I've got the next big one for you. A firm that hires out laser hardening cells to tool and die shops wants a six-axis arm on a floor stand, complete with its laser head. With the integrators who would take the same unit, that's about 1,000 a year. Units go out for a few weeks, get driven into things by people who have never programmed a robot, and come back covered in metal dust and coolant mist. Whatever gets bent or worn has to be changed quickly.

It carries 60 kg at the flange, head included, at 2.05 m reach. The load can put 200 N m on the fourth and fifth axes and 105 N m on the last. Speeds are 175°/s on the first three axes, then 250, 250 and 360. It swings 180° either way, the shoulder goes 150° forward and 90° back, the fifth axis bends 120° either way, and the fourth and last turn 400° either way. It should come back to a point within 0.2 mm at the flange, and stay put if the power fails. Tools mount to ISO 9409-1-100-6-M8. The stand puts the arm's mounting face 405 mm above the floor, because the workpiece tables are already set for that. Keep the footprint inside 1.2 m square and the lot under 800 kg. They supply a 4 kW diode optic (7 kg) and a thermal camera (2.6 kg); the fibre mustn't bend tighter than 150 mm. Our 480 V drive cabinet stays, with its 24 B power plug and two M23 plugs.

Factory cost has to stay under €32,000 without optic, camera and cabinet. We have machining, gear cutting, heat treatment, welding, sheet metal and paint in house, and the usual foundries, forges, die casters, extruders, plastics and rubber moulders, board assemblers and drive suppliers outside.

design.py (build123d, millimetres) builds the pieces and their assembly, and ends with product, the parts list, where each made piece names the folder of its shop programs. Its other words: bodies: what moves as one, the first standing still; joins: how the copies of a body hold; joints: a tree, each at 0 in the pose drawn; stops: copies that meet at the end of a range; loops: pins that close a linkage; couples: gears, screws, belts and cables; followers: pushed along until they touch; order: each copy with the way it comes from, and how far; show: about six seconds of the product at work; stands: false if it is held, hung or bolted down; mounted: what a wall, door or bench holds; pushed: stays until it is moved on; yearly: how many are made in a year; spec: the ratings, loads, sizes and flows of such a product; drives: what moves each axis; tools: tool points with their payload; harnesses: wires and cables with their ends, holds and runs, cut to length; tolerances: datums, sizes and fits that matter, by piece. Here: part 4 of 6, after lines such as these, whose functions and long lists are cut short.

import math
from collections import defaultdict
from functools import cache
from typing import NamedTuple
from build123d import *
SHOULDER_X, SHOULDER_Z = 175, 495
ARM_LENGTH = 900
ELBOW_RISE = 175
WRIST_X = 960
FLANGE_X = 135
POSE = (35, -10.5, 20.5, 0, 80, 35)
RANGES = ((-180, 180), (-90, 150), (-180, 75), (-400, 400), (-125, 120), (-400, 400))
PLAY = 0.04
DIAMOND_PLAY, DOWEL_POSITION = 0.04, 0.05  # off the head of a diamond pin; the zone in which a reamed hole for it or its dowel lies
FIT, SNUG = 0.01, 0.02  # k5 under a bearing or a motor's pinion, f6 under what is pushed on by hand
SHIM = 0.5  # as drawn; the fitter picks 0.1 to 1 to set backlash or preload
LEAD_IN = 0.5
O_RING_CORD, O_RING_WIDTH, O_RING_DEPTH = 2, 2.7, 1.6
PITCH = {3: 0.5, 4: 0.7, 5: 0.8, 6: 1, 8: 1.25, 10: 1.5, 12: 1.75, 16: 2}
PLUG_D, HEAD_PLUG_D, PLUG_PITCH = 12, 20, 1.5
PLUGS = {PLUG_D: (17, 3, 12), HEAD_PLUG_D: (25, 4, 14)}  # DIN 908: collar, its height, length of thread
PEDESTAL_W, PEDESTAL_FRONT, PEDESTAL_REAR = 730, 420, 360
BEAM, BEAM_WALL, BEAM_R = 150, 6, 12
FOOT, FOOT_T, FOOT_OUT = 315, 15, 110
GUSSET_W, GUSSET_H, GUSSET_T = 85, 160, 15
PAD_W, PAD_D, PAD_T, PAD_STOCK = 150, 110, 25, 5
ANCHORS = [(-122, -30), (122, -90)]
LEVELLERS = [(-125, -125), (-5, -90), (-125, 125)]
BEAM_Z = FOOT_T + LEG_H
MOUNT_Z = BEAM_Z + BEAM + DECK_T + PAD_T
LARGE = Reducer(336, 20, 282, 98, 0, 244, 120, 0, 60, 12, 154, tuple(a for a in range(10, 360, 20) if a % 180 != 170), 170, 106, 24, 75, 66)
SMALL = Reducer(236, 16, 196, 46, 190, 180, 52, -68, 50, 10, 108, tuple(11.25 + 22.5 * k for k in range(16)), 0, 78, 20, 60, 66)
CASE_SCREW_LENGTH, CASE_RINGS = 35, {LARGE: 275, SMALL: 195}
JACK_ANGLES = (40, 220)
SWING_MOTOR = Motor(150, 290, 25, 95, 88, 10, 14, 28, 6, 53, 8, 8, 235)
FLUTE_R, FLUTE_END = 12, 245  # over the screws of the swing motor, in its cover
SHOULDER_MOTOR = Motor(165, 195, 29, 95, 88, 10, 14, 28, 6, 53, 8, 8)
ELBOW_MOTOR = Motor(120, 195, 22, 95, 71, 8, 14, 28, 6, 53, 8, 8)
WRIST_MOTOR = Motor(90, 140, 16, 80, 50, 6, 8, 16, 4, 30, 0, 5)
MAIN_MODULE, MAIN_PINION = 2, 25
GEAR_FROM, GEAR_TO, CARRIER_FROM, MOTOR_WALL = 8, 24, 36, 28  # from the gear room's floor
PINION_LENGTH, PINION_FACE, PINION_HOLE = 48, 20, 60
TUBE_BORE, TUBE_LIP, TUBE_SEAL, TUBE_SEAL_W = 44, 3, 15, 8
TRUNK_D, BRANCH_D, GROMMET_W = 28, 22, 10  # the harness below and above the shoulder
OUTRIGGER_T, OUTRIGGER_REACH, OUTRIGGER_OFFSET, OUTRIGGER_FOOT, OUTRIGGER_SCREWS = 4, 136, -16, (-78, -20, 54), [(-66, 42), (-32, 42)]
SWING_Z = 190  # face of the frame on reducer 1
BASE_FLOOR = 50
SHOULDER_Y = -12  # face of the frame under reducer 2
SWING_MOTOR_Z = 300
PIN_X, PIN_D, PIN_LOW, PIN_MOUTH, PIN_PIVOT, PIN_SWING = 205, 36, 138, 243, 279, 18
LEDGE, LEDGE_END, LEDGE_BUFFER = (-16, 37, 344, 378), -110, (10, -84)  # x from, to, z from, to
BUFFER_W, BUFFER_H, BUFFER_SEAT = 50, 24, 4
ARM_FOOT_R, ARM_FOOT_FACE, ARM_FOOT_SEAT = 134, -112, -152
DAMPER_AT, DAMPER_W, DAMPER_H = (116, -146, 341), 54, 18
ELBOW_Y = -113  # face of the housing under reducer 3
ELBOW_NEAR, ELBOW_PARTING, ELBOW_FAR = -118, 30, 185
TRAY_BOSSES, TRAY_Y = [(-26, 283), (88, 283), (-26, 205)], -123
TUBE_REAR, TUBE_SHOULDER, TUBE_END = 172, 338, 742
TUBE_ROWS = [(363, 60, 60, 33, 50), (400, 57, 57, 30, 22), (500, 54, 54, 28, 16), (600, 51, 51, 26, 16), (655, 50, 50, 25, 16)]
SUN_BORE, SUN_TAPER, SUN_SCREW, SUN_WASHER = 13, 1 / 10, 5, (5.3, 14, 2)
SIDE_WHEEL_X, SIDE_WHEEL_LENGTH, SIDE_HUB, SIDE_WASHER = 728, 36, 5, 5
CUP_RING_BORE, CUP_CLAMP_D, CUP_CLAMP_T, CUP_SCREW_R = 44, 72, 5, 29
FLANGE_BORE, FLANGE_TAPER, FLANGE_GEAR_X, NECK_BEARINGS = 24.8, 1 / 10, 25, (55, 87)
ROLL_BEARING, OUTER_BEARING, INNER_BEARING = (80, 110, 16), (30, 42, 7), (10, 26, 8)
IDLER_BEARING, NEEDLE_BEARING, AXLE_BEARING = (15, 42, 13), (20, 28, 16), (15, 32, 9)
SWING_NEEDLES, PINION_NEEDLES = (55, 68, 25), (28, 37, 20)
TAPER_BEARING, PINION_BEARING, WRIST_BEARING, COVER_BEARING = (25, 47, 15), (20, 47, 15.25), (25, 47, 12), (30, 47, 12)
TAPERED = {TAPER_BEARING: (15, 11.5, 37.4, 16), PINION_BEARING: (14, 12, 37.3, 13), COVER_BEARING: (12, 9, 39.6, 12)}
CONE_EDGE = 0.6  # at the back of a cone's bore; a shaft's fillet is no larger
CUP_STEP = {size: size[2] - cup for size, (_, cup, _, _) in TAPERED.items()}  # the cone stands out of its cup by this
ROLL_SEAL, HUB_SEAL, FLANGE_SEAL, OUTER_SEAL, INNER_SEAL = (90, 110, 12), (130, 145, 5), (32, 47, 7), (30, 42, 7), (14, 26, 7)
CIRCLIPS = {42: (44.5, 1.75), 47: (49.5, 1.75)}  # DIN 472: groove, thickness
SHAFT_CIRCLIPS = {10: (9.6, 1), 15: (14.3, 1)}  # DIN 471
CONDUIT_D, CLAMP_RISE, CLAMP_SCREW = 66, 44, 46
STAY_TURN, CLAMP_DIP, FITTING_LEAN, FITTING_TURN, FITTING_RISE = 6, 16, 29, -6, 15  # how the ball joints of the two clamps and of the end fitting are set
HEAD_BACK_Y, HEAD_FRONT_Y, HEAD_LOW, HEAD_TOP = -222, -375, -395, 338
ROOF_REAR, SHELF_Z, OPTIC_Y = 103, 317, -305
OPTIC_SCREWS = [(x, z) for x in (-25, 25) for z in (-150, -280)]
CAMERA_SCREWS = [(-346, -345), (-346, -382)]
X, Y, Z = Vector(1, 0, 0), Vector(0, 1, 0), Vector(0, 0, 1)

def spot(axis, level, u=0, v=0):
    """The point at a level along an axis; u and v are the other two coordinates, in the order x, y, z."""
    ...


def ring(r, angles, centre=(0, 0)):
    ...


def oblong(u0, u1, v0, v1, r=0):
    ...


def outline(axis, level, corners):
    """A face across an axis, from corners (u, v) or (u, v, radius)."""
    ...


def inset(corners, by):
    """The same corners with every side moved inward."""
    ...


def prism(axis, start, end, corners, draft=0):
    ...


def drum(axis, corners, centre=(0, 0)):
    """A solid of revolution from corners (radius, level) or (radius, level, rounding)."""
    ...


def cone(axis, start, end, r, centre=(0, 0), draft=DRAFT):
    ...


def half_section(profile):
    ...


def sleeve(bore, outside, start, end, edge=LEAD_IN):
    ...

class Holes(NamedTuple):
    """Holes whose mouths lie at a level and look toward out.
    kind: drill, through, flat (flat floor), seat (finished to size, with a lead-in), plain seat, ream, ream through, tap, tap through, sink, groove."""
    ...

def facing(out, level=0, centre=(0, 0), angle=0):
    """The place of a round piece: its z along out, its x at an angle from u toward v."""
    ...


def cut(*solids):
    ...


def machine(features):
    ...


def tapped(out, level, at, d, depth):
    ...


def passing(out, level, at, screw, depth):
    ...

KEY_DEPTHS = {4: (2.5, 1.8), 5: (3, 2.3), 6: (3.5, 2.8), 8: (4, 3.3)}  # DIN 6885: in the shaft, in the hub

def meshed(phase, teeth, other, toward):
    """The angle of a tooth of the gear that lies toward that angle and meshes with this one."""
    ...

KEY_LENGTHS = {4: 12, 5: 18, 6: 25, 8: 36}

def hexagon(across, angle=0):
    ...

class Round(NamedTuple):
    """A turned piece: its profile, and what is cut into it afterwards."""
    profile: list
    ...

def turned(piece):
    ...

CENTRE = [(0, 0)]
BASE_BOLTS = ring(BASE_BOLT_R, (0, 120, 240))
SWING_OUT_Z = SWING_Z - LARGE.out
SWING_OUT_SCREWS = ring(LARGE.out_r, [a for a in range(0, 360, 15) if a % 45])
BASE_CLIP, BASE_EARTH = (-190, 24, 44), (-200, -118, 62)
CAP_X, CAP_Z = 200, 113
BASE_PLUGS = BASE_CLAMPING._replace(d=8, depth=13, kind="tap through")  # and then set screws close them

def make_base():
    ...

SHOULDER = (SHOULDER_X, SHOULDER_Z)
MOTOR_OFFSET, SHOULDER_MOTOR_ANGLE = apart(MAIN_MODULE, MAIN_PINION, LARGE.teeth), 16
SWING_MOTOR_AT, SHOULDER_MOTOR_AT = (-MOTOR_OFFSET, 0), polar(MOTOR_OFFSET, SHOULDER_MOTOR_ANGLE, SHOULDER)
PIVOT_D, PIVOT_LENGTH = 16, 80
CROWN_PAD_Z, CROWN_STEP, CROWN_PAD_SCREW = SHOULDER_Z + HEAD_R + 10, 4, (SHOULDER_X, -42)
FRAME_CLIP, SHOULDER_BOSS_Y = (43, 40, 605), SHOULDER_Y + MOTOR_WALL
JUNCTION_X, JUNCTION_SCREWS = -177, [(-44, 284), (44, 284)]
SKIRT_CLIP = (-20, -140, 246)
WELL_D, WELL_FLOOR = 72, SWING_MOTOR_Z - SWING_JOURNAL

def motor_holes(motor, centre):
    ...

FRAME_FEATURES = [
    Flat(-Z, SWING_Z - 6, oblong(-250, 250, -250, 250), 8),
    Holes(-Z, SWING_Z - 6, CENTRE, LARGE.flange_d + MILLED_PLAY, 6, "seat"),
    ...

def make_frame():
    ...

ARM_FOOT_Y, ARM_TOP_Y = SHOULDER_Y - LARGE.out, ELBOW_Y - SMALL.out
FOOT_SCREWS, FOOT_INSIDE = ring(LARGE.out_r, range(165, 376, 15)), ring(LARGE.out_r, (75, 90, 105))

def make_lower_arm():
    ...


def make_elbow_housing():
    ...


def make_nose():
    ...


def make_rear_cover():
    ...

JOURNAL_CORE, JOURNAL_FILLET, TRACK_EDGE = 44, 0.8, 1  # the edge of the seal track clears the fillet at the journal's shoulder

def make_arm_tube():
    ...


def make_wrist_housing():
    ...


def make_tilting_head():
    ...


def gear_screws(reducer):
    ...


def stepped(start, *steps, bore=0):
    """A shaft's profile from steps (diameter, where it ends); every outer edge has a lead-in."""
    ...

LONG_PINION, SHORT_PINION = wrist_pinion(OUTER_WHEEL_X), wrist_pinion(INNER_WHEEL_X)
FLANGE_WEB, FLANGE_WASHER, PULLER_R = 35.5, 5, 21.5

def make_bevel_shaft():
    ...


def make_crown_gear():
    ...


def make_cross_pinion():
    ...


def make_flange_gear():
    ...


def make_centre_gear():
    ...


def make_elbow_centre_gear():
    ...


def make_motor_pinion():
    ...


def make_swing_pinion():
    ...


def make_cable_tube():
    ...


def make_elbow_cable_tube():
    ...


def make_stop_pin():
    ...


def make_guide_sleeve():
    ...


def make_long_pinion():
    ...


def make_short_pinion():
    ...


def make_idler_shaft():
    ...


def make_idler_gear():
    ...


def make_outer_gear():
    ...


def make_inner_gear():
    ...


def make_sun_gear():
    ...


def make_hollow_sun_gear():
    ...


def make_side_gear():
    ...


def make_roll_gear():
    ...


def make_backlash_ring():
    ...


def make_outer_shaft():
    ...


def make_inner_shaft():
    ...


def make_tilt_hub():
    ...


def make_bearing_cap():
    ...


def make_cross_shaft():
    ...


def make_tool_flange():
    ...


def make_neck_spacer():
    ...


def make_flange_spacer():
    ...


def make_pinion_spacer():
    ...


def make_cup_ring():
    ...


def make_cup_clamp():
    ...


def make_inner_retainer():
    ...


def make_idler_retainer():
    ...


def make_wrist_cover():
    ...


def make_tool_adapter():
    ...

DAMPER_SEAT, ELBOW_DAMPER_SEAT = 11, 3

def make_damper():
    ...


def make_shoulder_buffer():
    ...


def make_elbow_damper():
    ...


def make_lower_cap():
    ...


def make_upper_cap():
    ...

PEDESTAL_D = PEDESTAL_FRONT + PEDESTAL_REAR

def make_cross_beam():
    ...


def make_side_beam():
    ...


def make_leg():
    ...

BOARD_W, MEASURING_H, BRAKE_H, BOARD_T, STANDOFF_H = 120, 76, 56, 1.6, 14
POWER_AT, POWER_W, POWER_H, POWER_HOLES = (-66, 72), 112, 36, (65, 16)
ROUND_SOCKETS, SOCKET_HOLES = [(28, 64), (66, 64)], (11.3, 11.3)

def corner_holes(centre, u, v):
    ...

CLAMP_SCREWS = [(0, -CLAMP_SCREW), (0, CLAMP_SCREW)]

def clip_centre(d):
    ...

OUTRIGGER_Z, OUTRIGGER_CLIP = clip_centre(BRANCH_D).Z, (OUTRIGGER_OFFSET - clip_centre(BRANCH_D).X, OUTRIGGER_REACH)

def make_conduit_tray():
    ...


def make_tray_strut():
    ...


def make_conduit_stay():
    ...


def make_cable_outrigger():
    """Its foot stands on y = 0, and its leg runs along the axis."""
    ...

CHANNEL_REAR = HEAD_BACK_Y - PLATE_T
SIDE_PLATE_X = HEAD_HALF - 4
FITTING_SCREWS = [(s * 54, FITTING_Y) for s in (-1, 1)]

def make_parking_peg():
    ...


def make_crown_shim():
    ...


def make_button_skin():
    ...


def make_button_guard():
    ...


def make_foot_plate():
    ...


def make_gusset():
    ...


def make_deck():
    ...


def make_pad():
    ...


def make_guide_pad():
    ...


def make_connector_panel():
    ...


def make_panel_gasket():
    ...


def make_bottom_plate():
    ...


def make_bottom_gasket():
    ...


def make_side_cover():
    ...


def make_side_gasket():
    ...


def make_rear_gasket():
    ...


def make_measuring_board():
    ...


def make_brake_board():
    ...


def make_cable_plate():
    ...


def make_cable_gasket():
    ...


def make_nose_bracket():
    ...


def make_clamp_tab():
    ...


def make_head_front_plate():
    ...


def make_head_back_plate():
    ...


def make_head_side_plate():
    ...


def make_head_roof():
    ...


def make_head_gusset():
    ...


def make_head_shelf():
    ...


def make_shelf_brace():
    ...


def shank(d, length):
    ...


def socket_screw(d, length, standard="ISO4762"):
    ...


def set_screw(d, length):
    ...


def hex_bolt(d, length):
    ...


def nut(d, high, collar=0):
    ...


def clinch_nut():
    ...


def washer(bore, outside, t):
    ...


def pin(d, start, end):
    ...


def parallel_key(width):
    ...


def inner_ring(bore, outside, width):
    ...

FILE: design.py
def outer_ring(bore, outside, width):
    """With the balls and their cage, which stand back from the faces."""
    balls, race = bore + 0.32 * (outside - bore) + 0.1, bore + 0.7 * (outside - bore)
    return turned(Round([(balls, 0.6), (race, 0.6), (race, 0), (outside, 0, 0.3), (outside, width, 0.3), (race, width), (race, width - 0.6), (balls, width - 0.6)]))


def raceway(size, z):
    """A corner (diameter, z) of a tapered cup's track; z runs from the back of the cone to the back of the cup."""
    _, _, small, angle = TAPERED[size]
    return small + 2 * (size[2] - z) * math.tan(math.radians(angle)), z


def bearing_cone(*size):
    """With its rollers and their cage."""
    bore, width = size[0], TAPERED[size][0]
    rib = min(bore + 11, CUP_RING_BORE - 5)
    rollers = [(d - 0.1, z) for d, z in (raceway(size, CUP_STEP[size] + 0.5), raceway(size, width - 1))]
    return turned(Round([(bore, 0, CONE_EDGE), (rib, 0, 0.3), (rib, 1.5), (CUP_RING_BORE - 3, 1.5), *rollers, (bore + 7, width - 1), (bore + 7, width), (bore, width, 0.3)]))


def bearing_cup(*size):
    return turned(Round([raceway(size, CUP_STEP[size]), (size[1], CUP_STEP[size], 0.2), (size[1], size[2], 0.3), raceway(size, size[2])]))


def lip_seal(shaft, outside, width):
    return turned(Round([(shaft + 1, 0), (outside, 0, 0.3), (outside, width, 0.3), (outside - 3, width), (outside - 3, 1.5), (shaft + 5, 1.5), (shaft + 5, width - 1), (shaft + 1.5, width - 1),
                         (shaft - 0.4, width - 2)]))


def o_ring(bore, cord):
    with BuildPart() as part:
        Torus((bore + cord) / 2, cord / 2)
    return part.part


def face_groove(bore):
    """Corners (diameter, z) of the groove for an O-ring in a face at z = 0."""
    return [(bore, 0), (bore, O_RING_DEPTH), (bore + 2 * O_RING_WIDTH, O_RING_DEPTH), (bore + 2 * O_RING_WIDTH, 0)]


def circlip(d):
    (groove, t), free = (CIRCLIPS[d], d - 4.5) if d in CIRCLIPS else (SHAFT_CIRCLIPS[d], d + 3.5)
    with BuildPart() as part:
        revolve(half_section([(free, 0), (groove, 0), (groove, t), (free, t)]), Axis.Z, 320)
    return part.part


def oil_plug(d):
    collar, high, length = PLUGS[d]
    with BuildPart() as part:
        revolve(half_section([(0, high), (collar, high, LEAD_IN), (collar, 0), (d, 0), *shank(d, length)]), Axis.Z)
        extrude(outline(Z, high, hexagon(d / 2)), 6, dir=-Z, mode=Mode.SUBTRACT)
    return part.part


def grommet(bundle, hole):
    """Its thin lip lies round the bundle, and lets it twist."""
    return turned(Round([(hole - 6, 0), (hole + 0.4, 0, 1), (hole + 0.4, GROMMET_W, 1), (hole - 6, GROMMET_W), (bundle + 2, GROMMET_W / 2 + 1), (bundle + 2, GROMMET_W / 2 - 1)]))


def calibration_cap():
    return turned(Round([(0, 12), (36, 12, 3), (36, 0), (8, 0), *shank(8, 9)]))


def cable_clip(d):
    """DIN 3016: the screw stands on the origin, and the bundle runs along y."""
    centre = clip_centre(d)
    with BuildPart() as part:
        extrude(outline(Z, 0, [(-7.5, -7.5, 7), (centre.X, -7.5), (centre.X, 7.5), (-7.5, 7.5, 7)]), 2.5, dir=Z)
        add(drum(Y, oblong(d / 2, d / 2 + 2.5, -7.5, 7.5), (centre.X, centre.Z)))
        machine([passing(Z, 2.5, CENTRE, 6, 2.5)])
    return part.part


# ================================================================ bought units
# a reducer's discs, pins, bearings and seals are left out
def reducer_case(r):
    bore, pilot = r.carrier_d + 0.1, r.flange_d - PLAY
    back = [(bore, -30), (r.spigot_d - PLAY, -30, 1), (r.spigot_d - PLAY, 0)] if r.spigot_d else [(bore, CARRIER_FROM), (260, CARRIER_FROM), (260, 0)]
    return Round([*back, *face_groove(CASE_RINGS[r]), (pilot, 0, LEAD_IN), (pilot, r.flange_t, 1), (r.case_d + 2, r.flange_t), (r.case_d - 2, r.case_top, 2), (bore, r.case_top)],
                 [passing(Z, r.flange_t, ring(r.case_r, r.case_angles), r.screw, r.flange_t), Holes(Z, r.flange_t, ring(r.case_r, (r.dowel_angle, r.dowel_angle + 180, *JACK_ANGLES * (r is LARGE))), 8, r.flange_t)])


def reducer_carrier(r):
    back = r.floor + CARRIER_FROM
    return Round([(r.tube_d + 18, back), (r.carrier_d - PLAY, back), (r.carrier_d - PLAY, r.out, LEAD_IN), (r.tube_d, r.out, LEAD_IN), (r.tube_d, r.out - 30), (r.tube_d + 30, r.out - 30),
                  (r.tube_d + 30, r.out - 42), (r.tube_d + 18, r.out - 42)],
                 [tapped(Z, r.out, ring(r.out_r, [360 * k / r.out_count for k in range(r.out_count)]), r.screw, 24)])


def reducer_input(r):
    d, face = r.tube_d, r.floor + GEAR_TO
    return Round(stepped(face - 6, (d + 12 - PLAY, face), (d + 44, face + 11), (d + 17.9, r.out - 41.9), (d + 29.9, r.out - 30.1), bore=d + 4), [Holes(-Z, face, gear_screws(r), 6, 11, "tap through")])


def motor_sockets(motor):
    """Mouths of the power and the resolver socket; z is the way the plug comes out."""
    if motor is WRIST_MOTOR:
        return [facing(-Z, -motor.length - 3, (0, y)) for y in (-14, 14)]
    proud, places = {SWING_MOTOR: (16, [(-18, 22), (18, 22)]), SHOULDER_MOTOR: (16, [(36, 58), (36, 22)]), ELBOW_MOTOR: (3, [(4, 22), (27, 22)])}[motor]
    return [facing(-X, -motor.side / 2 - proud, (y, z - motor.length)) for y, z in places]


def motor_case(motor):
    half, edge, cap = motor.side / 2, motor.side / 2 - motor.corner, motor.cover - motor.length
    ribs = [7 * k for k in range(-6, 7) if abs(7 * k) < edge - 8]
    quarter = [(half, edge, 10), (edge, half, 10)] if motor is SWING_MOTOR else [(half, edge, 3), (edge, edge, 6), (edge, half, 3)]
    section = [(*Vector(u, v).rotate(Axis.Z, a).to_tuple()[:2], r) for a in range(0, 360, 90) for u, v, r in quarter]
    with BuildPart() as part:
        add(prism(Z, -motor.length, 0, section))
        chamfer(part.edges().group_by(Axis.Z)[0], 1.5)
        add(prism(Z, -motor.flange_t, 0, oblong(-half, half, -half, half, motor.screw)))
        add(cone(Z, 0, 3, (motor.spigot_d - PLAY) / 2, draft=0))
        revolve(half_section([(d, -z) for d, z in face_groove(motor.spigot_d + 1)]), Axis.Z, mode=Mode.SUBTRACT)
        if motor is SWING_MOTOR:
            # a smooth cover, screwed on at its foot
            cut(*[drum(Z, [(0, -FLUTE_END), (FLUTE_R, 30 - FLUTE_END), (FLUTE_R, -motor.flange_t), (0, -motor.flange_t)], at) for at in motor_holes(motor, (0, 0))])
            add([drum(X, [(0, half - 1), (4.5, half - 1), (4.5, half + 3, 2), (0, half + 3)], (y, cap - 12)).rotate(Axis.Z, a) for y in (18 - edge, edge - 18) for a in range(0, 360, 90)])
        if motor is SHOULDER_MOTOR:
            cut(*[prism(X, half - 1.5, half, oblong(y - 1.5, y + 1.5, cap + 6, -motor.flange_t - 10)) for y in ribs])
        if motor.side >= SWING_MOTOR.side:
            # the seam and the screws of the end cover
            cut(prism(Z, cap, cap + 1.5, inset(section, -1)) - prism(Z, cap, cap + 1.5, inset(section, 1)))
            add([cone(Z, -motor.length, -motor.length - 3, 4.5, at) for at in corner_holes((0, 0), edge - 8, half - 10)])
            add([at * drum(Z, [(0, -17), (13, -17), (13, 0), (10.5, 0), (10.5, -12), (8, -12), (8, -1), (0, -1)]) for at in motor_sockets(motor)])
        else:
            add([at * prism(Z, -4, 0, oblong(-9, 9, -7, 7)) for at in motor_sockets(motor)])
        machine([passing(Z, 0, motor_holes(motor, (0, 0)), motor.screw, motor.flange_t), Holes(Z, 3, CENTRE, motor.shaft_d + 6.1, 43.5, "flat")])
    return part.part


def shaft_thread(motor):
    return tapped(Z, motor.shaft_end, CENTRE, motor.end_screw, 19)


def motor_shaft(motor):
    with BuildPart() as part:
        revolve(half_section(stepped(-40, (motor.shaft_d + 6, motor.shoulder), (motor.shaft_d + FIT, motor.shaft_end))), Axis.Z)
        if motor.key:
            add(Pos(motor.shaft_d / 2 + KEY_DEPTHS[motor.key][1] - 0.3 - motor.key, 0, (motor.shoulder + motor.shaft_end) / 2) * parallel_key(motor.key))
        machine([shaft_thread(motor)])
    return part.part


def diamond_pin(d, length):
    """The half that stands out is a running fit, relieved along x, and bears on two lands 1.6 wide."""
    with BuildPart() as part:
        add(turned(Round([(0, 0), (d, 0, 0.5), (d, length / 2), (d - DIAMOND_PLAY, length / 2), (d - DIAMOND_PLAY, length, 0.5), (0, length)])))
        cut(*[prism(Z, length / 2, length, [(0.03 * d, 0.6 * d), (0.4 * d, 0), (0.03 * d, -0.6 * d), (d, -0.6 * d), (d, 0.6 * d)]).rotate(Axis.Z, a) for a in (0, 180)])
    return part.part

def power_socket():
    """Rectangular heavy-duty bulkhead housing, size 24 B; z runs outward from the panel."""
    with BuildPart() as part:
        add(prism(Z, 0, 4, oblong(-70, 70, -21.5, 21.5, 4)))
        add(prism(Z, -16, 28, oblong(-POWER_W / 2 + 1, POWER_W / 2 - 1, -POWER_H / 2 + 1, POWER_H / 2 - 1, 3)))
        cut(prism(Z, 14, 28, oblong(-52, 52, -14, 14, 2)))
        machine([passing(Z, 4, corner_holes((0, 0), *POWER_HOLES), 4, 4)])
    return part.part


def round_socket():
    """M23 flange socket; z runs outward from the panel."""
    with BuildPart() as part:
        add(prism(Z, 0, 3, oblong(-14, 14, -14, 14, 2)))
        revolve(half_section([(0, -10), (20, -10), (20, 1), (23, 1), (23, 20), (19, 20), (19, 8), (0, 8)]), Axis.Z)
        machine([passing(Z, 3, corner_holes((0, 0), *SOCKET_HOLES), 3, 3)])
    return part.part


def battery():
    with BuildPart() as part:
        add(prism(Z, 0, 19, oblong(-9, 9, -26, 26, 3)))
        add(prism(Z, 0, 3, oblong(-18, 18, -5, 5, 3)))
        machine([passing(Z, 3, [(-14, 0), (14, 0)], 3, 3)])
    return part.part


def junction_box():
    with BuildPart() as part:
        add(prism(Z, 0, 30, oblong(-36, 36, -15, 15, 4)))
        fillet(part.edges().group_by(Axis.Z)[-1], 3)
        add(prism(Z, 0, 4, oblong(-51, 51, -8, 8, 6)))
        machine([passing(Z, 4, [(-44, 0), (44, 0)], 6, 4)])
    return part.part


CLAMP_THREADS = tapped(-Z, 0, CLAMP_SCREWS, 6, 11)
OPTIC_THREADS = tapped(Y, CHANNEL_REAR, OPTIC_SCREWS, 6, 12)
FIBRE_Z, WATER_PORTS, OPTIC_TOP = 165, [(-26, OPTIC_Y + s * 26) for s in (-1, 1)], -62
CAMERA_TOP, CAMERA_REAR, CAMERA_PORT = -220, -194, (-122, -318)
CAMERA_SUPPLY, AIR_PORT = (-130, -245), (-28, OPTIC_Y)


# the two halves of a clamp and the ball between them are drawn as one
def conduit_clamp():
    with BuildPart() as part:
        add(prism(X, -16, 16, [(-54, 0), (54, 0), (54, 22, 4), (43, 30, 4), (43, CLAMP_RISE + 43, 30), (-43, CLAMP_RISE + 43, 30), (-43, 30, 4), (-54, 22, 4)]))
        machine([Holes(X, 16, [(0, CLAMP_RISE)], CONDUIT_D, 32), CLAMP_THREADS])
    return part.part


def conduit_fork():
    """Open above: it guides the conduit sideways, and lets it slide and lift out."""
    gap = CONDUIT_D / 2 + 3
    with BuildPart() as part:
        add(prism(X, -16, 16, [(-54, 0), (54, 0), (54, 22, 4), (47, 30, 4), (47, 2 * CLAMP_RISE + 6, 3), (gap + 3, 2 * CLAMP_RISE + 6, 3), (gap, CLAMP_RISE + 30), (gap, CLAMP_RISE - gap, gap - 1),
                               (-gap, CLAMP_RISE - gap, gap - 1), (-gap, CLAMP_RISE + 30), (-gap - 3, 2 * CLAMP_RISE + 6, 3), (-47, 2 * CLAMP_RISE + 6, 3), (-47, 30, 4), (-54, 22, 4)]))
        machine([CLAMP_THREADS])
    return part.part


FITTING_BALL = Pos(0, 0, FITTING_RISE) * Rot(0, 0, FITTING_TURN) * Rot(FITTING_LEAN, 0, 0)


def conduit_fitting():
    with BuildPart() as part:
        add(FITTING_BALL * drum(Z, [(0, -10), (38, -10), (38, 20, 3), (0, 20)]))
        add(drum(Z, [(0, 0), (42, 0), (42, 26, 8), (0, 26)]))
        add(prism(Z, 0, 6, oblong(-63, 63, -12, 12, 10)))
        cut(FITTING_BALL * cone(Z, -6, 60, CONDUIT_D / 2, draft=0), cone(Z, -30, 0, 60, draft=0))
        machine([Holes(Z, FITTING_RISE, CENTRE, CONDUIT_D - 2, FITTING_RISE), passing(Z, 6, [(x, 0) for x, _ in FITTING_SCREWS], 6, 6)])
    return part.part


def laser_optic():
    def square(half, r=6):
        return oblong(-half, half, OPTIC_Y - half, OPTIC_Y + half, r)
    with BuildPart() as part:
        add(prism(Z, -472, OPTIC_TOP, square(36)))
        add(prism(Y, OPTIC_Y, CHANNEL_REAR, oblong(-35, 35, -295, -135, 4)))
        for low, top, half in ((-480, -470, 41), (-512, -480, 38), (-529, -512, 43)):  # cover slide and cross jet
            add(prism(Z, low, top, square(half)))
        # seams between its modules, and the sunk screws of their lids
        cut(*[prism(Z, z, z + 1, square(37)) - prism(Z, z, z + 1, square(35)) for z in (-420, -448)])
        machine([Holes(-Y, OPTIC_Y - half, [(x, z) for x in (-24, 24)], 6, 2, "flat") for z, half in ((-410, 36), (-459, 36), (-496, 38))])
        add(drum(Z, [(0, OPTIC_TOP), (19, OPTIC_TOP), (19, -15), (12, -15), (12, 36), (14, 36), (14, 46), (10, 46), (10, FIBRE_Z), (0, FIBRE_Z)], (0, OPTIC_Y)))  # fibre socket
        machine([OPTIC_THREADS])
    return part.part


def thermal_camera():
    side = -SIDE_PLATE_X
    with BuildPart() as part:
        add(prism(Z, HEAD_LOW - 2, CAMERA_TOP, oblong(-164, side - 16, -332, CAMERA_REAR, 4)))
        add(prism(X, side - 18, side, oblong(-336, -250, -390, -330, 3)))
        add(prism(X, side - 6, side, oblong(-355, -330, -390, -330, 3)))
        # lens tube and mirror arm to the optic's side window
        add(cone(Z, HEAD_LOW, -425, 14, (-122, OPTIC_Y), 0))
        add(cone(Z, -404, -425, 17, (-177, OPTIC_Y), 0))
        add(prism(X, -150, -96, oblong(OPTIC_Y - 22, OPTIC_Y + 22, -464, -418, 6)))
        add(prism(X, -196, -158, oblong(OPTIC_Y - 22, OPTIC_Y + 22, -464, -418, 10)))
        add(cone(X, -190, -37, 19, (OPTIC_Y, -441), 0))
        machine([passing(X, side, CAMERA_SCREWS, 6, 6), Holes(-Y, OPTIC_Y - 22, corner_holes((-123, -441), 20, 14) + corner_holes((-177, -441), 13, 10), 4, 2, "flat")])
    return part.part


# ================================================================ places of the links
BASE = Pos(0, 0, MOUNT_Z) * Rot(0, 0, -90)
FRAME = BASE * Rot(0, 0, POSE[0])
ARM = FRAME * Pos(SHOULDER_X, 0, SHOULDER_Z) * Rot(0, POSE[1], 0)
ELBOW_PIVOT = ARM * Pos(0, 0, ARM_LENGTH) * Rot(0, POSE[2], 0)
ELBOW = ELBOW_PIVOT * Pos(0, 0, ELBOW_RISE)
TUBE = ELBOW * Rot(POSE[3], 0, 0)
TILT = TUBE * Pos(WRIST_X, 0, 0) * Rot(0, POSE[4], 0)
FLANGE = TILT * facing(X, angle=POSE[5])
TOOL = FLANGE * Pos(0, 0, FLANGE_X) * Rot(180, 0, 0)


def point(frame, *p):
    return [round(v, 4) for v in (frame * Pos(Vector(*p))).position]


def way(frame, direction=Z):
    return [round(v, 7) for v in (frame * Pos(Vector(direction))).position - frame.position]


# ================================================================ parts list
WHITE, GREY, ZINC, STEEL = "#e4e2dc paint", "#bfc1bd paint", "zinc steel", "steel"
IRON, CAST_ALU, GEAR_STEEL, SHAFT_STEEL = "ductile iron", "aluminium A356", "case-hardening steel 16MnCr5", "alloy steel 42CrMo4"
MILD, SHEET, ALU, ALU_SHEET, RUBBER = "mild steel S235", "steel DC01", "aluminium 6061-T6", "aluminium 5052-H32", "rubber NBR"
PIECES, MAKERS, PLACES, WHERE = {}, {}, defaultdict(list), {}
BODIES, JOINS, JOINTS, COUPLES, LOOPS = defaultdict(list, base=[]), [], [], [], []


def made(material, finish, *makers):
    for maker in makers:
        folder = maker.__name__.removeprefix("make_")
        name = folder.replace("_", " ").capitalize()
        PIECES[name], MAKERS[name] = {"folder": folder, "material": material, "finish": finish}, maker


def bought(name, what, maker, *sizes, **facts):
    PIECES[name], MAKERS[name] = {"bought": what, **facts}, lambda: maker(*sizes)
    return name


def threads(*patterns):
    return [{"male": False, "d": h.d, "pitch": h.lead(), "from": list(spot(h.out, h.level, *p)), "to": list(spot(h.out, h.level, *p) - h.out * h.depth)} for h in patterns for p in h.at]


def stud_thread(d, pitch, length):
    return [{"male": True, "d": d, "pitch": pitch, "from": [0, 0, 0], "to": [0, 0, -length]}]


made(MILD, WHITE, make_foot_plate, make_leg, make_gusset, make_cross_beam, make_side_beam, make_deck, make_pad, make_guide_pad)
made(IRON, WHITE, make_base, make_frame, make_lower_arm)
made(CAST_ALU, WHITE, make_elbow_housing, make_nose, make_rear_cover, make_arm_tube, make_wrist_housing, make_tilting_head, make_wrist_cover)
made(GEAR_STEEL, STEEL, make_centre_gear, make_elbow_centre_gear, make_motor_pinion, make_swing_pinion, make_long_pinion, make_short_pinion, make_idler_shaft, make_idler_gear, make_outer_gear,
     make_inner_gear, make_sun_gear, make_hollow_sun_gear, make_side_gear, make_roll_gear, make_backlash_ring, make_bevel_shaft, make_crown_gear, make_cross_pinion, make_flange_gear)
made(SHAFT_STEEL, STEEL, make_outer_shaft, make_inner_shaft, make_cross_shaft, make_tool_flange, make_tilt_hub, make_bearing_cap)
made(SHAFT_STEEL, ZINC, make_stop_pin)
made("steel C45", STEEL, make_guide_sleeve, make_cable_tube, make_elbow_cable_tube, make_neck_spacer, make_flange_spacer, make_pinion_spacer, make_cup_ring, make_cup_clamp)
made(SHEET, STEEL, make_crown_shim, make_inner_retainer, make_idler_retainer)
made(SHEET, ZINC, make_connector_panel, make_button_guard, make_bottom_plate, make_nose_bracket, make_clamp_tab, make_cable_outrigger)
made(SHEET, WHITE, make_cable_plate)
made("structural steel S355", WHITE, make_conduit_tray, make_tray_strut, make_conduit_stay)
made(ALU_SHEET, WHITE, make_side_cover)
made(RUBBER, "black rubber", make_damper, make_shoulder_buffer, make_elbow_damper, make_lower_cap, make_upper_cap, make_button_skin, make_panel_gasket, make_side_gasket, make_rear_gasket, make_cable_gasket)
made("foam", "black rubber", make_bottom_gasket)
made("FR4", "green", make_measuring_board, make_brake_board)
made(ALU, "aluminium", make_tool_adapter)
made(ALU, GREY, make_head_front_plate, make_head_back_plate, make_head_side_plate, make_head_roof, make_head_gusset, make_head_shelf, make_shelf_brace)
made("stainless steel 303", "stainless steel", make_parking_peg)

# grams of case, carrier and input
for name, unit, what, grams in (("Large reducer", LARGE, "hollow cycloidal reducer 3300 N m, 66:1, with main bearings and seal", (14000, 27000, 1300)),
                                ("Small reducer", SMALL, "hollow cycloidal reducer 1400 N m, 66:1, with main bearings and seal", (3900, 13500, 1100))):
    bought(f"{name} case", what, turned, reducer_case(unit), material=STEEL, finish=WHITE, grams=grams[0])
    for part_name, shape, weight in (("carrier", reducer_carrier(unit), grams[1]), ("input", reducer_input(unit), grams[2])):
        bought(f"{name} {part_name}", what, turned, shape, material=STEEL, finish=STEEL, grams=weight, threads=threads(*shape.features))
# N m without end, amps, top speed, grams; each gives 3.4 to 4 N m a litre (the swing motor without the terminal room in the upper half of its cover), and makes 440 V or less at its axis's full speed
MOTORS = {"Swing motor": (SWING_MOTOR, "3.6 kW", 14, 11.5, 6000, 20000), "Shoulder motor": (SHOULDER_MOTOR, "5 kW", 20, 15.9, 6000, 21500),
          "Elbow motor": (ELBOW_MOTOR, "2.6 kW", 10, 6.5, 5000, 11500), "Wrist motor": (WRIST_MOTOR, "1.2 kW", 4.5, 2.5, 4000, 4600)}
for name, (unit, power, torque, amps, speed, grams) in MOTORS.items():
    what = f"AC servo motor 480 V {power} {torque} N m {amps} A, {speed} rpm at most, with 3 V resolver, 24 V brake, PTC thermistor and shaft seal"
    bought(name, what, motor_case, unit, material="aluminium", finish=WHITE if unit.side >= SWING_MOTOR.side else "black paint", grams=grams)
    bought(f"{name} rotor", what, motor_shaft, unit, material=STEEL, finish=STEEL, threads=threads(shaft_thread(unit)))

bought("Anchor stud", "ROD M16x55", pin, 16, -55, 0, finish=ZINC)
bought("Anchor nut", "ISO4032 M16", nut, 16, 14.8, finish=ZINC)
bought("Washer M16", "ISO7089 M16", washer, 17, 30, 3, finish=ZINC)
bought("Levelling screw", "ISO4017 M12x20", hex_bolt, 12, 20, finish=ZINC)
bought("Base bolt", "ISO4017 M16x65", hex_bolt, 16, 65, finish=ZINC)
bought("Lock nut", "ISO7040 M12", nut, 12, 10.8, 3.6)
bought("Side gear washer", f"hardened washer 13 x 30 x {SIDE_WASHER}", washer, 13, 30, SIDE_WASHER, material=STEEL)
bought("Pinion washer", "shaft end washer 8.4 x 34 x 3", washer, 8.4, 34, 3, material=STEEL)
bought("Flange washer", f"hardened shaft end washer 10.5 x 30 x {FLANGE_WASHER}", washer, 10.5, 30, FLANGE_WASHER, material=STEEL)
bought("Sun washer", "hardened shaft end washer {} x {} x {}".format(*SUN_WASHER), washer, *SUN_WASHER, material=STEEL)
bought("Tray spacer", "spacer washer 8.4 x 25 x 5", washer, 8.4, 25, ELBOW_NEAR - TRAY_Y, material=STEEL, finish=WHITE)
bought("Set screw", "ISO4026 M5x10", set_screw, 5, 10)
bought("Blanking screw", "ISO4026 M8x10", set_screw, 8, 10)
bought("Dowel", "ISO2338 8x20", pin, 8, 0, 20)
bought("Diamond pin", "hardened diamond locating pin 8 x 20", diamond_pin, 8, 20, material="bearing steel 100Cr6", finish=STEEL)
bought("Pivot pin", f"hardened dowel pin ISO 8734 {PIVOT_D} m6 x {PIVOT_LENGTH}", pin, PIVOT_D + 2 * FIT, 0, PIVOT_LENGTH, material="bearing steel 100Cr6")
bought("Standoff", f"STANDOFF M3x{STANDOFF_H}", washer, 3, 4.2, STANDOFF_H)
bought("Clinch nut", "CLINCH M6", clinch_nut)
bought("Earth stud", "STUD M5x15", pin, 5, 0, 15)
bought("Damper nut", "ISO7040 M6", nut, 6, 5.2, 1.8)
bought("Earth nut", "ISO7040 M5", nut, 5, 4.7, 1.5)
bought("Washer M5", "ISO7089 M5", washer, 5.3, 10, 1)
bought("Seal track", "hardened inner ring IR 80x90x25, ground without lead", turned, Round(sleeve(ROLL_BEARING[0], ROLL_SEAL[0], TUBE_SHOULDER, TUBE_ROWS[0][0], TRACK_EDGE)), material="bearing steel 100Cr6", finish=STEEL)
for name, (bore, outside, width) in (("Needle bearing", NEEDLE_BEARING), ("Swing needle bearing", SWING_NEEDLES), ("Pinion needle bearing", PINION_NEEDLES)):
    bought(name, f"needle roller bearing NK {bore}/{width} without inner ring {bore}x{outside}x{width}", turned, Round(sleeve(bore + SNUG, outside, 0, width, 0.3)), material="bearing steel 100Cr6", finish=STEEL)
PLUG_NAMES = {d: bought(name, f"screw plug DIN 908 M{d}x{PLUG_PITCH} with bonded seal", oil_plug, d, material=STEEL, finish=WHITE, threads=stud_thread(d, PLUG_PITCH, PLUGS[d][2]))
              for name, d in (("Oil plug", PLUG_D), ("Head plug", HEAD_PLUG_D))}
bought("Calibration cap", "protective cap 36 with M8 stud", calibration_cap, material="PA6", finish="black plastic", threads=stud_thread(8, PITCH[8], 9))
bought("Power socket", "heavy-duty bulkhead socket 24 B, 46 poles and earth, 500 V 16 A, with flange gasket", power_socket, material="aluminium", finish="grey paint", grams=320)
bought("Round socket", "M23 flange socket, 12 poles, with flange gasket", round_socket, material="brass", finish="nickel", grams=60)
bought("Battery", "lithium battery pack 3.6 V 2.6 Ah with fuse, holder and lead", battery, material="ABS", finish="black plastic", grams=35)
bought("Junction box", "sealed junction box with terminals and glands, 60 V 4 A", junction_box, material="PA6", finish="black plastic", grams=110)
bought("Conduit fork", "open guide fork for corrugated conduit 48 x 64", conduit_fork, material="PA6", finish="black plastic", grams=120, threads=threads(CLAMP_THREADS))
bought("Conduit clamp", "split ball-joint clamp for corrugated conduit 48 x 64", conduit_clamp, material="PA6", finish="black plastic", grams=160, threads=threads(CLAMP_THREADS))
bought("Conduit fitting", "flanged ball-joint end fitting for corrugated conduit 48 x 64", conduit_fitting, material="PA6", finish="black plastic", grams=80)
bought("Laser optic", "water-cooled homogenising optic for a 4 kW diode laser", laser_optic, material="aluminium", finish="#a39c90 paint", grams=7000, threads=threads(OPTIC_THREADS))
bought("Thermal camera", "coaxial thermal camera 24 V 10 W", thermal_camera, material="aluminium", finish="black paint", grams=2600)


# ================================================================ putting it together
def place(name, body, *places):
    """Adds copies of a piece to a body, and gives their names."""
    names = []
    for at in places:
        PLACES[name].append(at)
        names.append(f"{name}-{len(PLACES[name])}")
        WHERE[names[-1]] = at
    BODIES[body] += names
    return names


class Bench:
    """Steps of assembly; a named bench is built aside and then fitted as one."""

    def __init__(self, name=""):
        self.name, self.steps, self.aside = name, [], []

    def put(self, names, source=Z, travel=80, path=(), **joins):
        """source: the way it comes from, in the piece's own axes; joins: kind=copy, or a list of copies."""
        at = WHERE[names[0]]
        self.steps.append({"put": names, **({"path": [way(at, move) for move in path]} if path else {"from": way(at, source), "travel": travel})})
        for kind, others in joins.items():
            JOINS.extend([name, other, kind] for name in names for other in ([others] if isinstance(others, str) else others))
        return names[0]

    def fit(self, name, body, *places, **how):
        return self.put(place(name, body, *places), **how)

    def take(self, bench, frame, source, travel):
        self.aside += [*bench.aside, {"group": bench.name, "steps": bench.steps}]
        self.steps.append({"put": [f"@{bench.name}"], "from": way(frame, source), "travel": travel})

    # screws of drives and links are class 12.9 and set with thread locker, and those that go through a wall with sealant
    def screws(self, d, length, body, frame, out, level, at, standard="ISO4762", painted=False, sideways=None):
        kind = "Painted screw" if painted else {"ISO4762": "Socket screw", "ISO7380": "Button screw", "ISO10642": "Sunk screw"}[standard]
        name = bought(f"{kind} M{d}x{length}", f"{standard} M{d}x{length}", socket_screw, d, length, standard, finish=WHITE if painted else ZINC)
        return self.fit(name, body, *[frame * facing(out, level, p) for p in at], travel=length + 2, path=sideways and [Z * (length + 1), sideways])

    def dowels(self, body, frame, out, level, at, host):
        self.fit("Dowel", body, *[frame * facing(out, level, p) * Pos(0, 0, -10) for p in at], travel=25, press=host)

    def locators(self, body, frame, level, at, host):
        """A dowel and a diamond pin, whose lands lie across the line between the two."""
        (u, v), (u1, v1) = at
        self.dowels(body, frame, X, level, at[:1], host)
        self.fit("Diamond pin", body, frame * facing(X, level, at[1], math.degrees(math.atan2(v1 - v, u1 - u))) * Pos(0, 0, -10), travel=25, press=host)

    def plugs(self, body, frame, features):
        for holes in features:
            if isinstance(holes, Holes) and holes.pitch == PLUG_PITCH:
                self.fit(PLUG_NAMES[holes.d], body, *[frame * facing(holes.out, holes.level, p) for p in holes.at], travel=20)

    def bearing(self, size, at, shaft, housing, source=Z, travel=60, cup_on=None):
        """shaft and housing: (body, copy) of what the inner and the outer ring sit on; no copy where the ring is a sliding fit.
        cup_on: another bench, on which the cup of a tapered bearing is pressed in from the other side."""
        name, what = BEARINGS[size]
        rings, makers = [], (bearing_cone, bearing_cup) if size in TAPERED else (inner_ring, outer_ring)
        for side, maker, (body, seat) in zip(("inner", "outer"), makers, (shaft, housing)):
            rings += place(bought(f"{name} {side} ring", f"{what} {size[0]}x{size[1]}x{size[2]}", maker, *size, material="bearing steel 100Cr6", finish=STEEL), body, at)
            if seat:
                JOINS.append([rings[-1], seat, "press"])
        if cup_on:
            cup_on.put([rings.pop()], -source, travel)
        self.put(rings, source, travel)

    def seal(self, size, body, at, housing, source=Z):
        label = "x".join(map(str, size))
        self.fit(bought(f"Lip seal {label}", f"radial shaft seal {label} FKM", lip_seal, *size, material="rubber FKM", finish="black rubber"), body, at, source=source, press=housing)

    def o_ring(self, bore, body, at, stretch=0):
        name = bought(f"O-ring {bore}", f"ORING {bore}x{O_RING_CORD}", o_ring, bore + stretch, O_RING_CORD, material=RUBBER)
        self.fit(name, body, at, source=-Z, travel=20)

    def shim(self, bore, outside, body, at, source=Z):
        name = bought(f"Shim {bore}x{outside}", f"steel shim ring {bore}x{outside}x{SHIM}", washer, bore + 0.1, outside - 0.1, SHIM, material=STEEL, finish=STEEL)
        self.fit(name, body, at, **({"path": source} if isinstance(source, list) else {"source": source}))

    def circlip(self, d, body, at, host, source=Z):
        self.fit(bought(f"Circlip {d}", f"circlip DIN {472 if d in CIRCLIPS else 471} {d}", circlip, d, material="spring steel", flexible=True), body, at, source=source, travel=60, snap=host)

    def key(self, body, shaft, d, width, middle, path=()):
        name = bought(f"Key {width}", f"parallel key DIN 6885 {width}x{width}x{KEY_LENGTHS[width]}", parallel_key, width, material="steel C45")
        self.fit(name, body, WHERE[shaft] * Pos(d / 2 - KEY_DEPTHS[width][0], 0, middle), source=X, travel=6, path=path, press=shaft)

    def clip(self, d, body, at, screw=12, path=()):
        name = self.fit(bought(f"Cable clip {d}", f"rubber-lined cable clip DIN 3016 {d}", cable_clip, d, material=STEEL, finish=ZINC), body, at, travel=10, path=path)
        self.screws(6, screw, body, at, Z, 2.5, CENTRE)
        return {"by": name, "at": point(at, clip_centre(d)), "along": way(at, Y)}


# the tight seats in aluminium take up some 0.015 of a ball bearing's play, hence C4; the angular and tapered ones are shimmed once seated
BEARINGS = {ROLL_BEARING: ("Roll bearing", "angular contact ball bearing 71916"), IDLER_BEARING: ("Idler bearing", "deep groove ball bearing 6302 C4"),
            OUTER_BEARING: ("Outer shaft bearing", "sealed deep groove ball bearing 6806-2RS"), INNER_BEARING: ("Inner shaft bearing", "deep groove ball bearing 6000 C4"),
            TAPER_BEARING: ("Taper bearing", "tapered roller bearing 32005"), PINION_BEARING: ("Pinion bearing", "tapered roller bearing 30204"),
            WRIST_BEARING: ("Wrist bearing", "angular contact ball bearing 7005"), AXLE_BEARING: ("Axle bearing", "deep groove ball bearing 6002"),
            COVER_BEARING: ("Cover bearing", "tapered roller bearing 32906")}


def hinge(name, on, moves, at, **more):
    JOINTS.append({"name": name, "type": "hinge", "on": on, "moves": moves, "at": point(at), "axis": way(at), **more})


def geared(body, on, at, drive, ratio, between, **more):
    """A shaft on a hinge of its own, which follows another joint."""
    hinge(body, on, body, at)
    COUPLES.append({"follows": body, "drive": drive, "ratio": ratio, "between": between, **more})


def keyed(body, on, at, mate, r):
    """Where a drive crosses a wrist axis: this part's turn is counted from the link before it, its mate's from the link behind, and a key at radius r ties the two."""
    hinge(body, on, body, at)
    LOOPS.append({"between": [body, mate], "at": point(at, r, 0, 0), "axis": way(at)})


LINKS = ("base", "frame", "lower arm", "elbow", "tube", "head", "flange")
AXES = (BASE * Pos(0, 0, SWING_OUT_Z + 50), ARM * facing(Y, ARM_FOOT_Y + 50), ELBOW_PIVOT * facing(Y, ELBOW_Y), TUBE * facing(X, TUBE_SHOULDER), TILT * facing(Y), FLANGE * Pos(0, 0, NECK_BEARINGS[1]))
MOVED_FIRST = {4: {5: -POSE[4], 6: -50}, 5: {6: 105}, 6: {4: -14, 5: -POSE[4]}}
for k, axis_place in enumerate(AXES):
    first = MOVED_FIRST.get(k + 1, {})
    still = {n: 0 for n in range(1, 7) if n not in first and (first or n != k + 1)}
    hinge(f"axis {k + 1}", LINKS[k], LINKS[k + 1], axis_place, range=[end - POSE[k] for end in RANGES[k]], after={f"axis {n}": angle for n, angle in (still | first).items()})


def fit_reducer(bench, n, name, unit, housing, link, case_at, other, carrier_at, toward, sense):
    """Reducer n with its cable tube and centre gear. Its case is screwed to link and its carrier to other; the motor lies toward that angle of the case."""
    floor, body = case_at * Pos(0, 0, unit.floor), f"input {n}"
    bundle, hole = TRUNK_D if n == 1 else BRANCH_D, unit.tube_d - 2 * TUBE_LIP
    ring_name = bought(f"Grommet {bundle}x{hole}", f"split cable grommet {bundle} for a hole of {hole}", grommet, bundle, hole, material=RUBBER, finish="black rubber")
    bench.fit(ring_name, link, floor * Pos(0, 0, -TUBE_SEAL_W - GROMMET_W - 2), travel=120, press=housing)
    bench.seal((unit.tube_d, unit.tube_d + TUBE_SEAL, TUBE_SEAL_W), link, floor * Pos(0, 0, -TUBE_SEAL_W), housing)
    bench.fit("Diamond pin", link, case_at * Rot(0, 0, unit.dowel_angle) * Pos(unit.case_r, 0, -10), travel=25, press=housing)  # the spigot centres the case, and this pin only clocks it
    side = Bench(f"reducer {n}")
    case, carrier, hub = place(f"{name} case", link, case_at) + place(f"{name} carrier", other, carrier_at) + place(f"{name} input", body, case_at * Rot(0, 0, toward))
    side.put([case, carrier, hub])
    side.o_ring(CASE_RINGS[unit], link, case_at * Pos(0, 0, O_RING_DEPTH / 2))
    side.fit("Cable tube" if unit is LARGE else "Elbow cable tube", other, carrier_at, source=-Z, travel=140, press=carrier)
    gear = side.fit("Centre gear" if unit is LARGE else "Elbow centre gear", body, floor * Rot(0, 0, toward), source=-Z)
    side.screws(6, 25, body, WHERE[gear], -Z, GEAR_FROM, gear_screws(unit))
    bench.take(side, case_at, Z, 120)
    bench.screws(unit.screw, CASE_SCREW_LENGTH, link, case_at, Z, unit.flange_t, ring(unit.case_r, unit.case_angles), painted=True)
    geared(body, link, floor * Pos(0, 0, 60), f"axis {n}", sense * unit.ratio, [hub, carrier], unit=True)
    return gear

def fit_motor(bench, n, name, pinion, link, at, rotor_at, drive, ratio, gear):
    """Motor n with its pinion, which meshes with that gear. The pinion is warmed to 150 deg C and drawn on by its end screw, so no force goes through the motor's bearings."""
    unit, body, side = MOTORS[name][0], f"rotor {n}", Bench(f"motor {n}")
    case, rotor = place(name, link, at) + place(f"{name} rotor", body, rotor_at)
    side.put([case, rotor])
    side.o_ring(unit.spigot_d + 1, link, at * facing(-Z, -O_RING_DEPTH / 2))
    pinion = side.fit(pinion, body, rotor_at, press=rotor)
    if unit is WRIST_MOTOR:
        side.screws(5, 60 if n == 5 else 45, body, rotor_at, Z, (LONG_PINION if n == 5 else SHORT_PINION).teeth[3], CENTRE)
    else:
        side.fit("Pinion washer", body, rotor_at * Pos(0, 0, unit.shoulder + PINION_LENGTH), travel=110)
        side.screws(8, 20, body, rotor_at, Z, unit.shoulder + PINION_LENGTH + 3, CENTRE, "ISO7380")
    bench.take(side, at, -Z, 280)
    if unit is SWING_MOTOR:  # its screws go into the flutes from left and right, past the frame's neck
        for x, y in motor_holes(unit, (0, 0)):
            bench.screws(unit.screw, 30, link, at, -Z, -unit.flange_t, [(x, y)], sideways=Vector(x, -y / 6))
    else:
        bench.screws(unit.screw, 20 if unit is WRIST_MOTOR else 30, link, at, -Z, -unit.flange_t, motor_holes(unit, (0, 0)))
    geared(body, link, at, drive, ratio, [pinion, gear])


def fit_outrigger(bench, n, link, at):
    """With its clip, which holds the harness on axis n."""
    side = Bench(f"outrigger {n}")
    outrigger = side.fit("Cable outrigger", link, at)
    side.fit("Clinch nut", link, at * facing(Z, OUTRIGGER_Z + OUTRIGGER_T, OUTRIGGER_CLIP), press=outrigger)
    hold = side.clip(BRANCH_D, link, at * facing(-Z, OUTRIGGER_Z, OUTRIGGER_CLIP))
    bench.take(side, at, Y, 210)
    bench.screws(6, 16, link, at, Y, OUTRIGGER_T, OUTRIGGER_SCREWS)
    return hold


line, HOLDS = Bench(), {}

# ---------------------------------------------------------------- pedestal: arc welded; then its pads are milled, and it is painted
LEG_SHIFT = FOOT_OUT + (BEAM - FOOT) / 2
for sx, sy in ((-1, -1), (1, -1), (1, 1), (-1, 1)):
    leg_at = Pos(sx * (PEDESTAL_W - BEAM) / 2, (PEDESTAL_REAR - PEDESTAL_FRONT + sy * (PEDESTAL_D - BEAM)) / 2, FOOT_T)
    foot_at = leg_at * Pos(sx * LEG_SHIFT, sy * LEG_SHIFT, -FOOT_T / 2)
    foot = line.fit("Foot plate", "base", foot_at * Rot(90 + 90 * sy, 90 + 90 * sx, 0) * Pos(0, 0, -FOOT_T / 2), source=Z * (sx * sy))
    leg = line.fit("Leg", "base", leg_at, weld=foot)
    for angle in (90 - 90 * sx, 90 * sy):
        line.fit("Gusset", "base", leg_at * Rot(0, 0, angle) * facing(-Y, GUSSET_T / 2, (BEAM / 2, 0)), source=X, weld=[foot, leg])
for k, (name, x, y) in enumerate((("Cross beam", 0, BEAM / 2 - PEDESTAL_FRONT), ("Side beam", (PEDESTAL_W - BEAM) / 2, (PEDESTAL_REAR - PEDESTAL_FRONT) / 2),
                                  ("Cross beam", 0, PEDESTAL_REAR - BEAM / 2), ("Side beam", (BEAM - PEDESTAL_W) / 2, (PEDESTAL_REAR - PEDESTAL_FRONT) / 2))):
    neighbours = [[], ["Cross beam-1"], ["Side beam-1"], ["Cross beam-1", "Cross beam-2"]][k]
    line.fit(name, "base", Pos(x, y, BEAM_Z + BEAM / 2) * Rot(0, 0, 90 * k), travel=BEAM + 20, weld=[f"Leg-{k + 1}", f"Leg-{(k + 1) % 4 + 1}", *neighbours])
line.fit("Deck", "base", Pos(0, 0, BEAM_Z + BEAM), weld=["Cross beam-1", "Cross beam-2", "Side beam-1", "Side beam-2"])
line.fit("Pad", "base", BASE * facing(Z, -PAD_T, BASE_BOLTS[0], 90), weld="Deck-1")
line.fit("Guide pad", "base", *[BASE * facing(Z, -PAD_T, p) for p in BASE_BOLTS[1:]], weld="Deck-1")


def on_feet(points, z):
    return [Pos(*point(at, *p)[:2], z) for at in PLACES["Foot plate"] for p in points]


line.fit("Levelling screw", "base", *on_feet(LEVELLERS, 20), travel=25)
line.fit("Anchor stud", "base", *on_feet(ANCHORS, 55))  # bonded into the floor; only what stands above it is drawn
line.fit("Washer M16", "base", *on_feet(ANCHORS, FOOT_T))
line.fit("Anchor nut", "base", *on_feet(ANCHORS, FOOT_T + 3))
line.fit("Guide sleeve", "base", *[BASE * Pos(*p) for p in BASE_BOLTS[1:]])

# ---------------------------------------------------------------- axis 1; the robot is built and wired on a stand, where its base is reached from below
robot = Bench("robot")
robot.fit("Frame", "frame", FRAME)
swing_gear = fit_reducer(robot, 1, "Large reducer", LARGE, "Frame-1", "frame", FRAME * facing(-Z, SWING_Z, angle=2 * LARGE.dowel_angle), "base", BASE * facing(-Z, SWING_Z),
                         2 * LARGE.dowel_angle - 180, 1)
robot.fit("Stop pin", "stop pin", FRAME * Pos(PIN_X, 0, 0), source=-Z)
robot.fit("Pivot pin", "frame", FRAME * facing(X, PIN_X - PIVOT_LENGTH / 2, (0, PIN_PIVOT)), travel=130, press="Frame-1")
# the drive's peak of 4.9 kN m puts 24 kN on the stop pin (490 MPa); in a crash the pin bends before the lug breaks, and is changed
# the lug on the base pushes the pin aside until it lies against its slot: so axis 1 has a full turn and still a hard stop
hinge("stop pin", "frame", "stop pin", FRAME * facing(X, PIN_X, (0, PIN_PIVOT)), range=[-PIN_SWING, PIN_SWING])
plugged = Bench("base")
plugged.fit("Base", "base", BASE)
plugged.fit("Blanking screw", "base", *[BASE * facing(Z, BASE_PLUGS.level, p) for p in BASE_PLUGS.at], travel=15)
robot.take(plugged, BASE, -Z, 150)
robot.screws(LARGE.screw, 40, "base", BASE, -Z, BASE_FLOOR, SWING_OUT_SCREWS)
# clips and earth screws are tightened once the harness lies in them
HOLDS["base"] = robot.clip(TRUNK_D, "base", BASE * facing(-Z, BASE_CLIP[2], BASE_CLIP[:2], -90))
robot.fit("Washer M5", "base", BASE * facing(-Z, BASE_EARTH[2], BASE_EARTH[:2]), travel=20)
earth_screw = robot.screws(5, 10, "base", BASE, -Z, BASE_EARTH[2] - 1, [BASE_EARTH[:2]])
robot.fit("Calibration cap", "base", BASE * facing(X, CAP_X + 1.5, (0, CAP_Z)))
# a motor whose pinion runs in a needle bearing finds its place within the play of its spigot before its screws are tightened
robot.fit("Swing needle bearing", "frame", FRAME * facing(Z, WELL_FLOOR, SWING_MOTOR_AT), travel=120, press="Frame-1")
fit_motor(robot, 1, "Swing motor", "Swing pinion", "frame", FRAME * facing(-Z, SWING_MOTOR_Z, SWING_MOTOR_AT, -90),
          FRAME * facing(-Z, SWING_MOTOR_Z, SWING_MOTOR_AT, meshed(180, LARGE.teeth, MAIN_PINION, 180)), "input 1", -LARGE.teeth / MAIN_PINION, swing_gear)

# ---------------------------------------------------------------- axis 2
shoulder_gear = fit_reducer(robot, 2, "Large reducer", LARGE, "Frame-1", "frame", FRAME * facing(-Y, SHOULDER_Y, SHOULDER), "lower arm", ARM * facing(-Y, SHOULDER_Y), SHOULDER_MOTOR_ANGLE, -1)
fit_motor(robot, 2, "Shoulder motor", "Motor pinion", "frame", FRAME * facing(-Y, SHOULDER_Y + MOTOR_WALL, SHOULDER_MOTOR_AT),
          FRAME * facing(-Y, SHOULDER_Y + MOTOR_WALL, SHOULDER_MOTOR_AT, meshed(SHOULDER_MOTOR_ANGLE, LARGE.teeth, MAIN_PINION, SHOULDER_MOTOR_ANGLE)),
          "input 2", -LARGE.teeth / MAIN_PINION, shoulder_gear)
robot.plugs("frame", FRAME, FRAME_FEATURES)  # the oil of axis 1 is drawn off through its filling port
robot.screws(12, 16, "frame", FRAME, Z, CROWN_PAD_Z, [CROWN_PAD_SCREW], painted=True)  # closes the thread of the lifting eye
HOLDS["swing"] = robot.clip(TRUNK_D, "frame", FRAME * facing(Y, FRAME_CLIP[1], FRAME_CLIP[::2], 180))
HOLDS["shoulder"] = fit_outrigger(robot, 2, "frame", FRAME * Pos(SHOULDER_X, SHOULDER_BOSS_Y, SHOULDER_Z))
HOLDS["skirt"] = robot.clip(26, "frame", FRAME * facing(Z, SKIRT_CLIP[2], SKIRT_CLIP[:2], -100))
robot.fit("Junction box", "frame", FRAME * facing(-X, JUNCTION_X, (0, JUNCTION_SCREWS[0][1])))
robot.screws(6, 12, "frame", FRAME, -X, JUNCTION_X - 4, JUNCTION_SCREWS)
# the rib on the lower arm meets this buffer just past the backward limit of axis 2
robot.fit("Shoulder buffer", "frame", FRAME * facing(Z, LEDGE[3], LEDGE_BUFFER), source=-Y)
robot.screws(6, 12, "frame", FRAME, Z, LEDGE[3] + BUFFER_SEAT, [LEDGE_BUFFER], "ISO7380")
robot.fit("Lower arm", "lower arm", ARM, source=-Y)
robot.screws(LARGE.screw, 40, "lower arm", ARM, -Y, ARM_FOOT_SEAT, FOOT_SCREWS + FOOT_INSIDE, painted=True)
robot.fit("Damper", "lower arm", ARM * facing(X, DAMPER_AT[0], DAMPER_AT[1:]))
robot.screws(6, 40, "lower arm", ARM, X, DAMPER_AT[0] + DAMPER_SEAT, [DAMPER_AT[1:]])
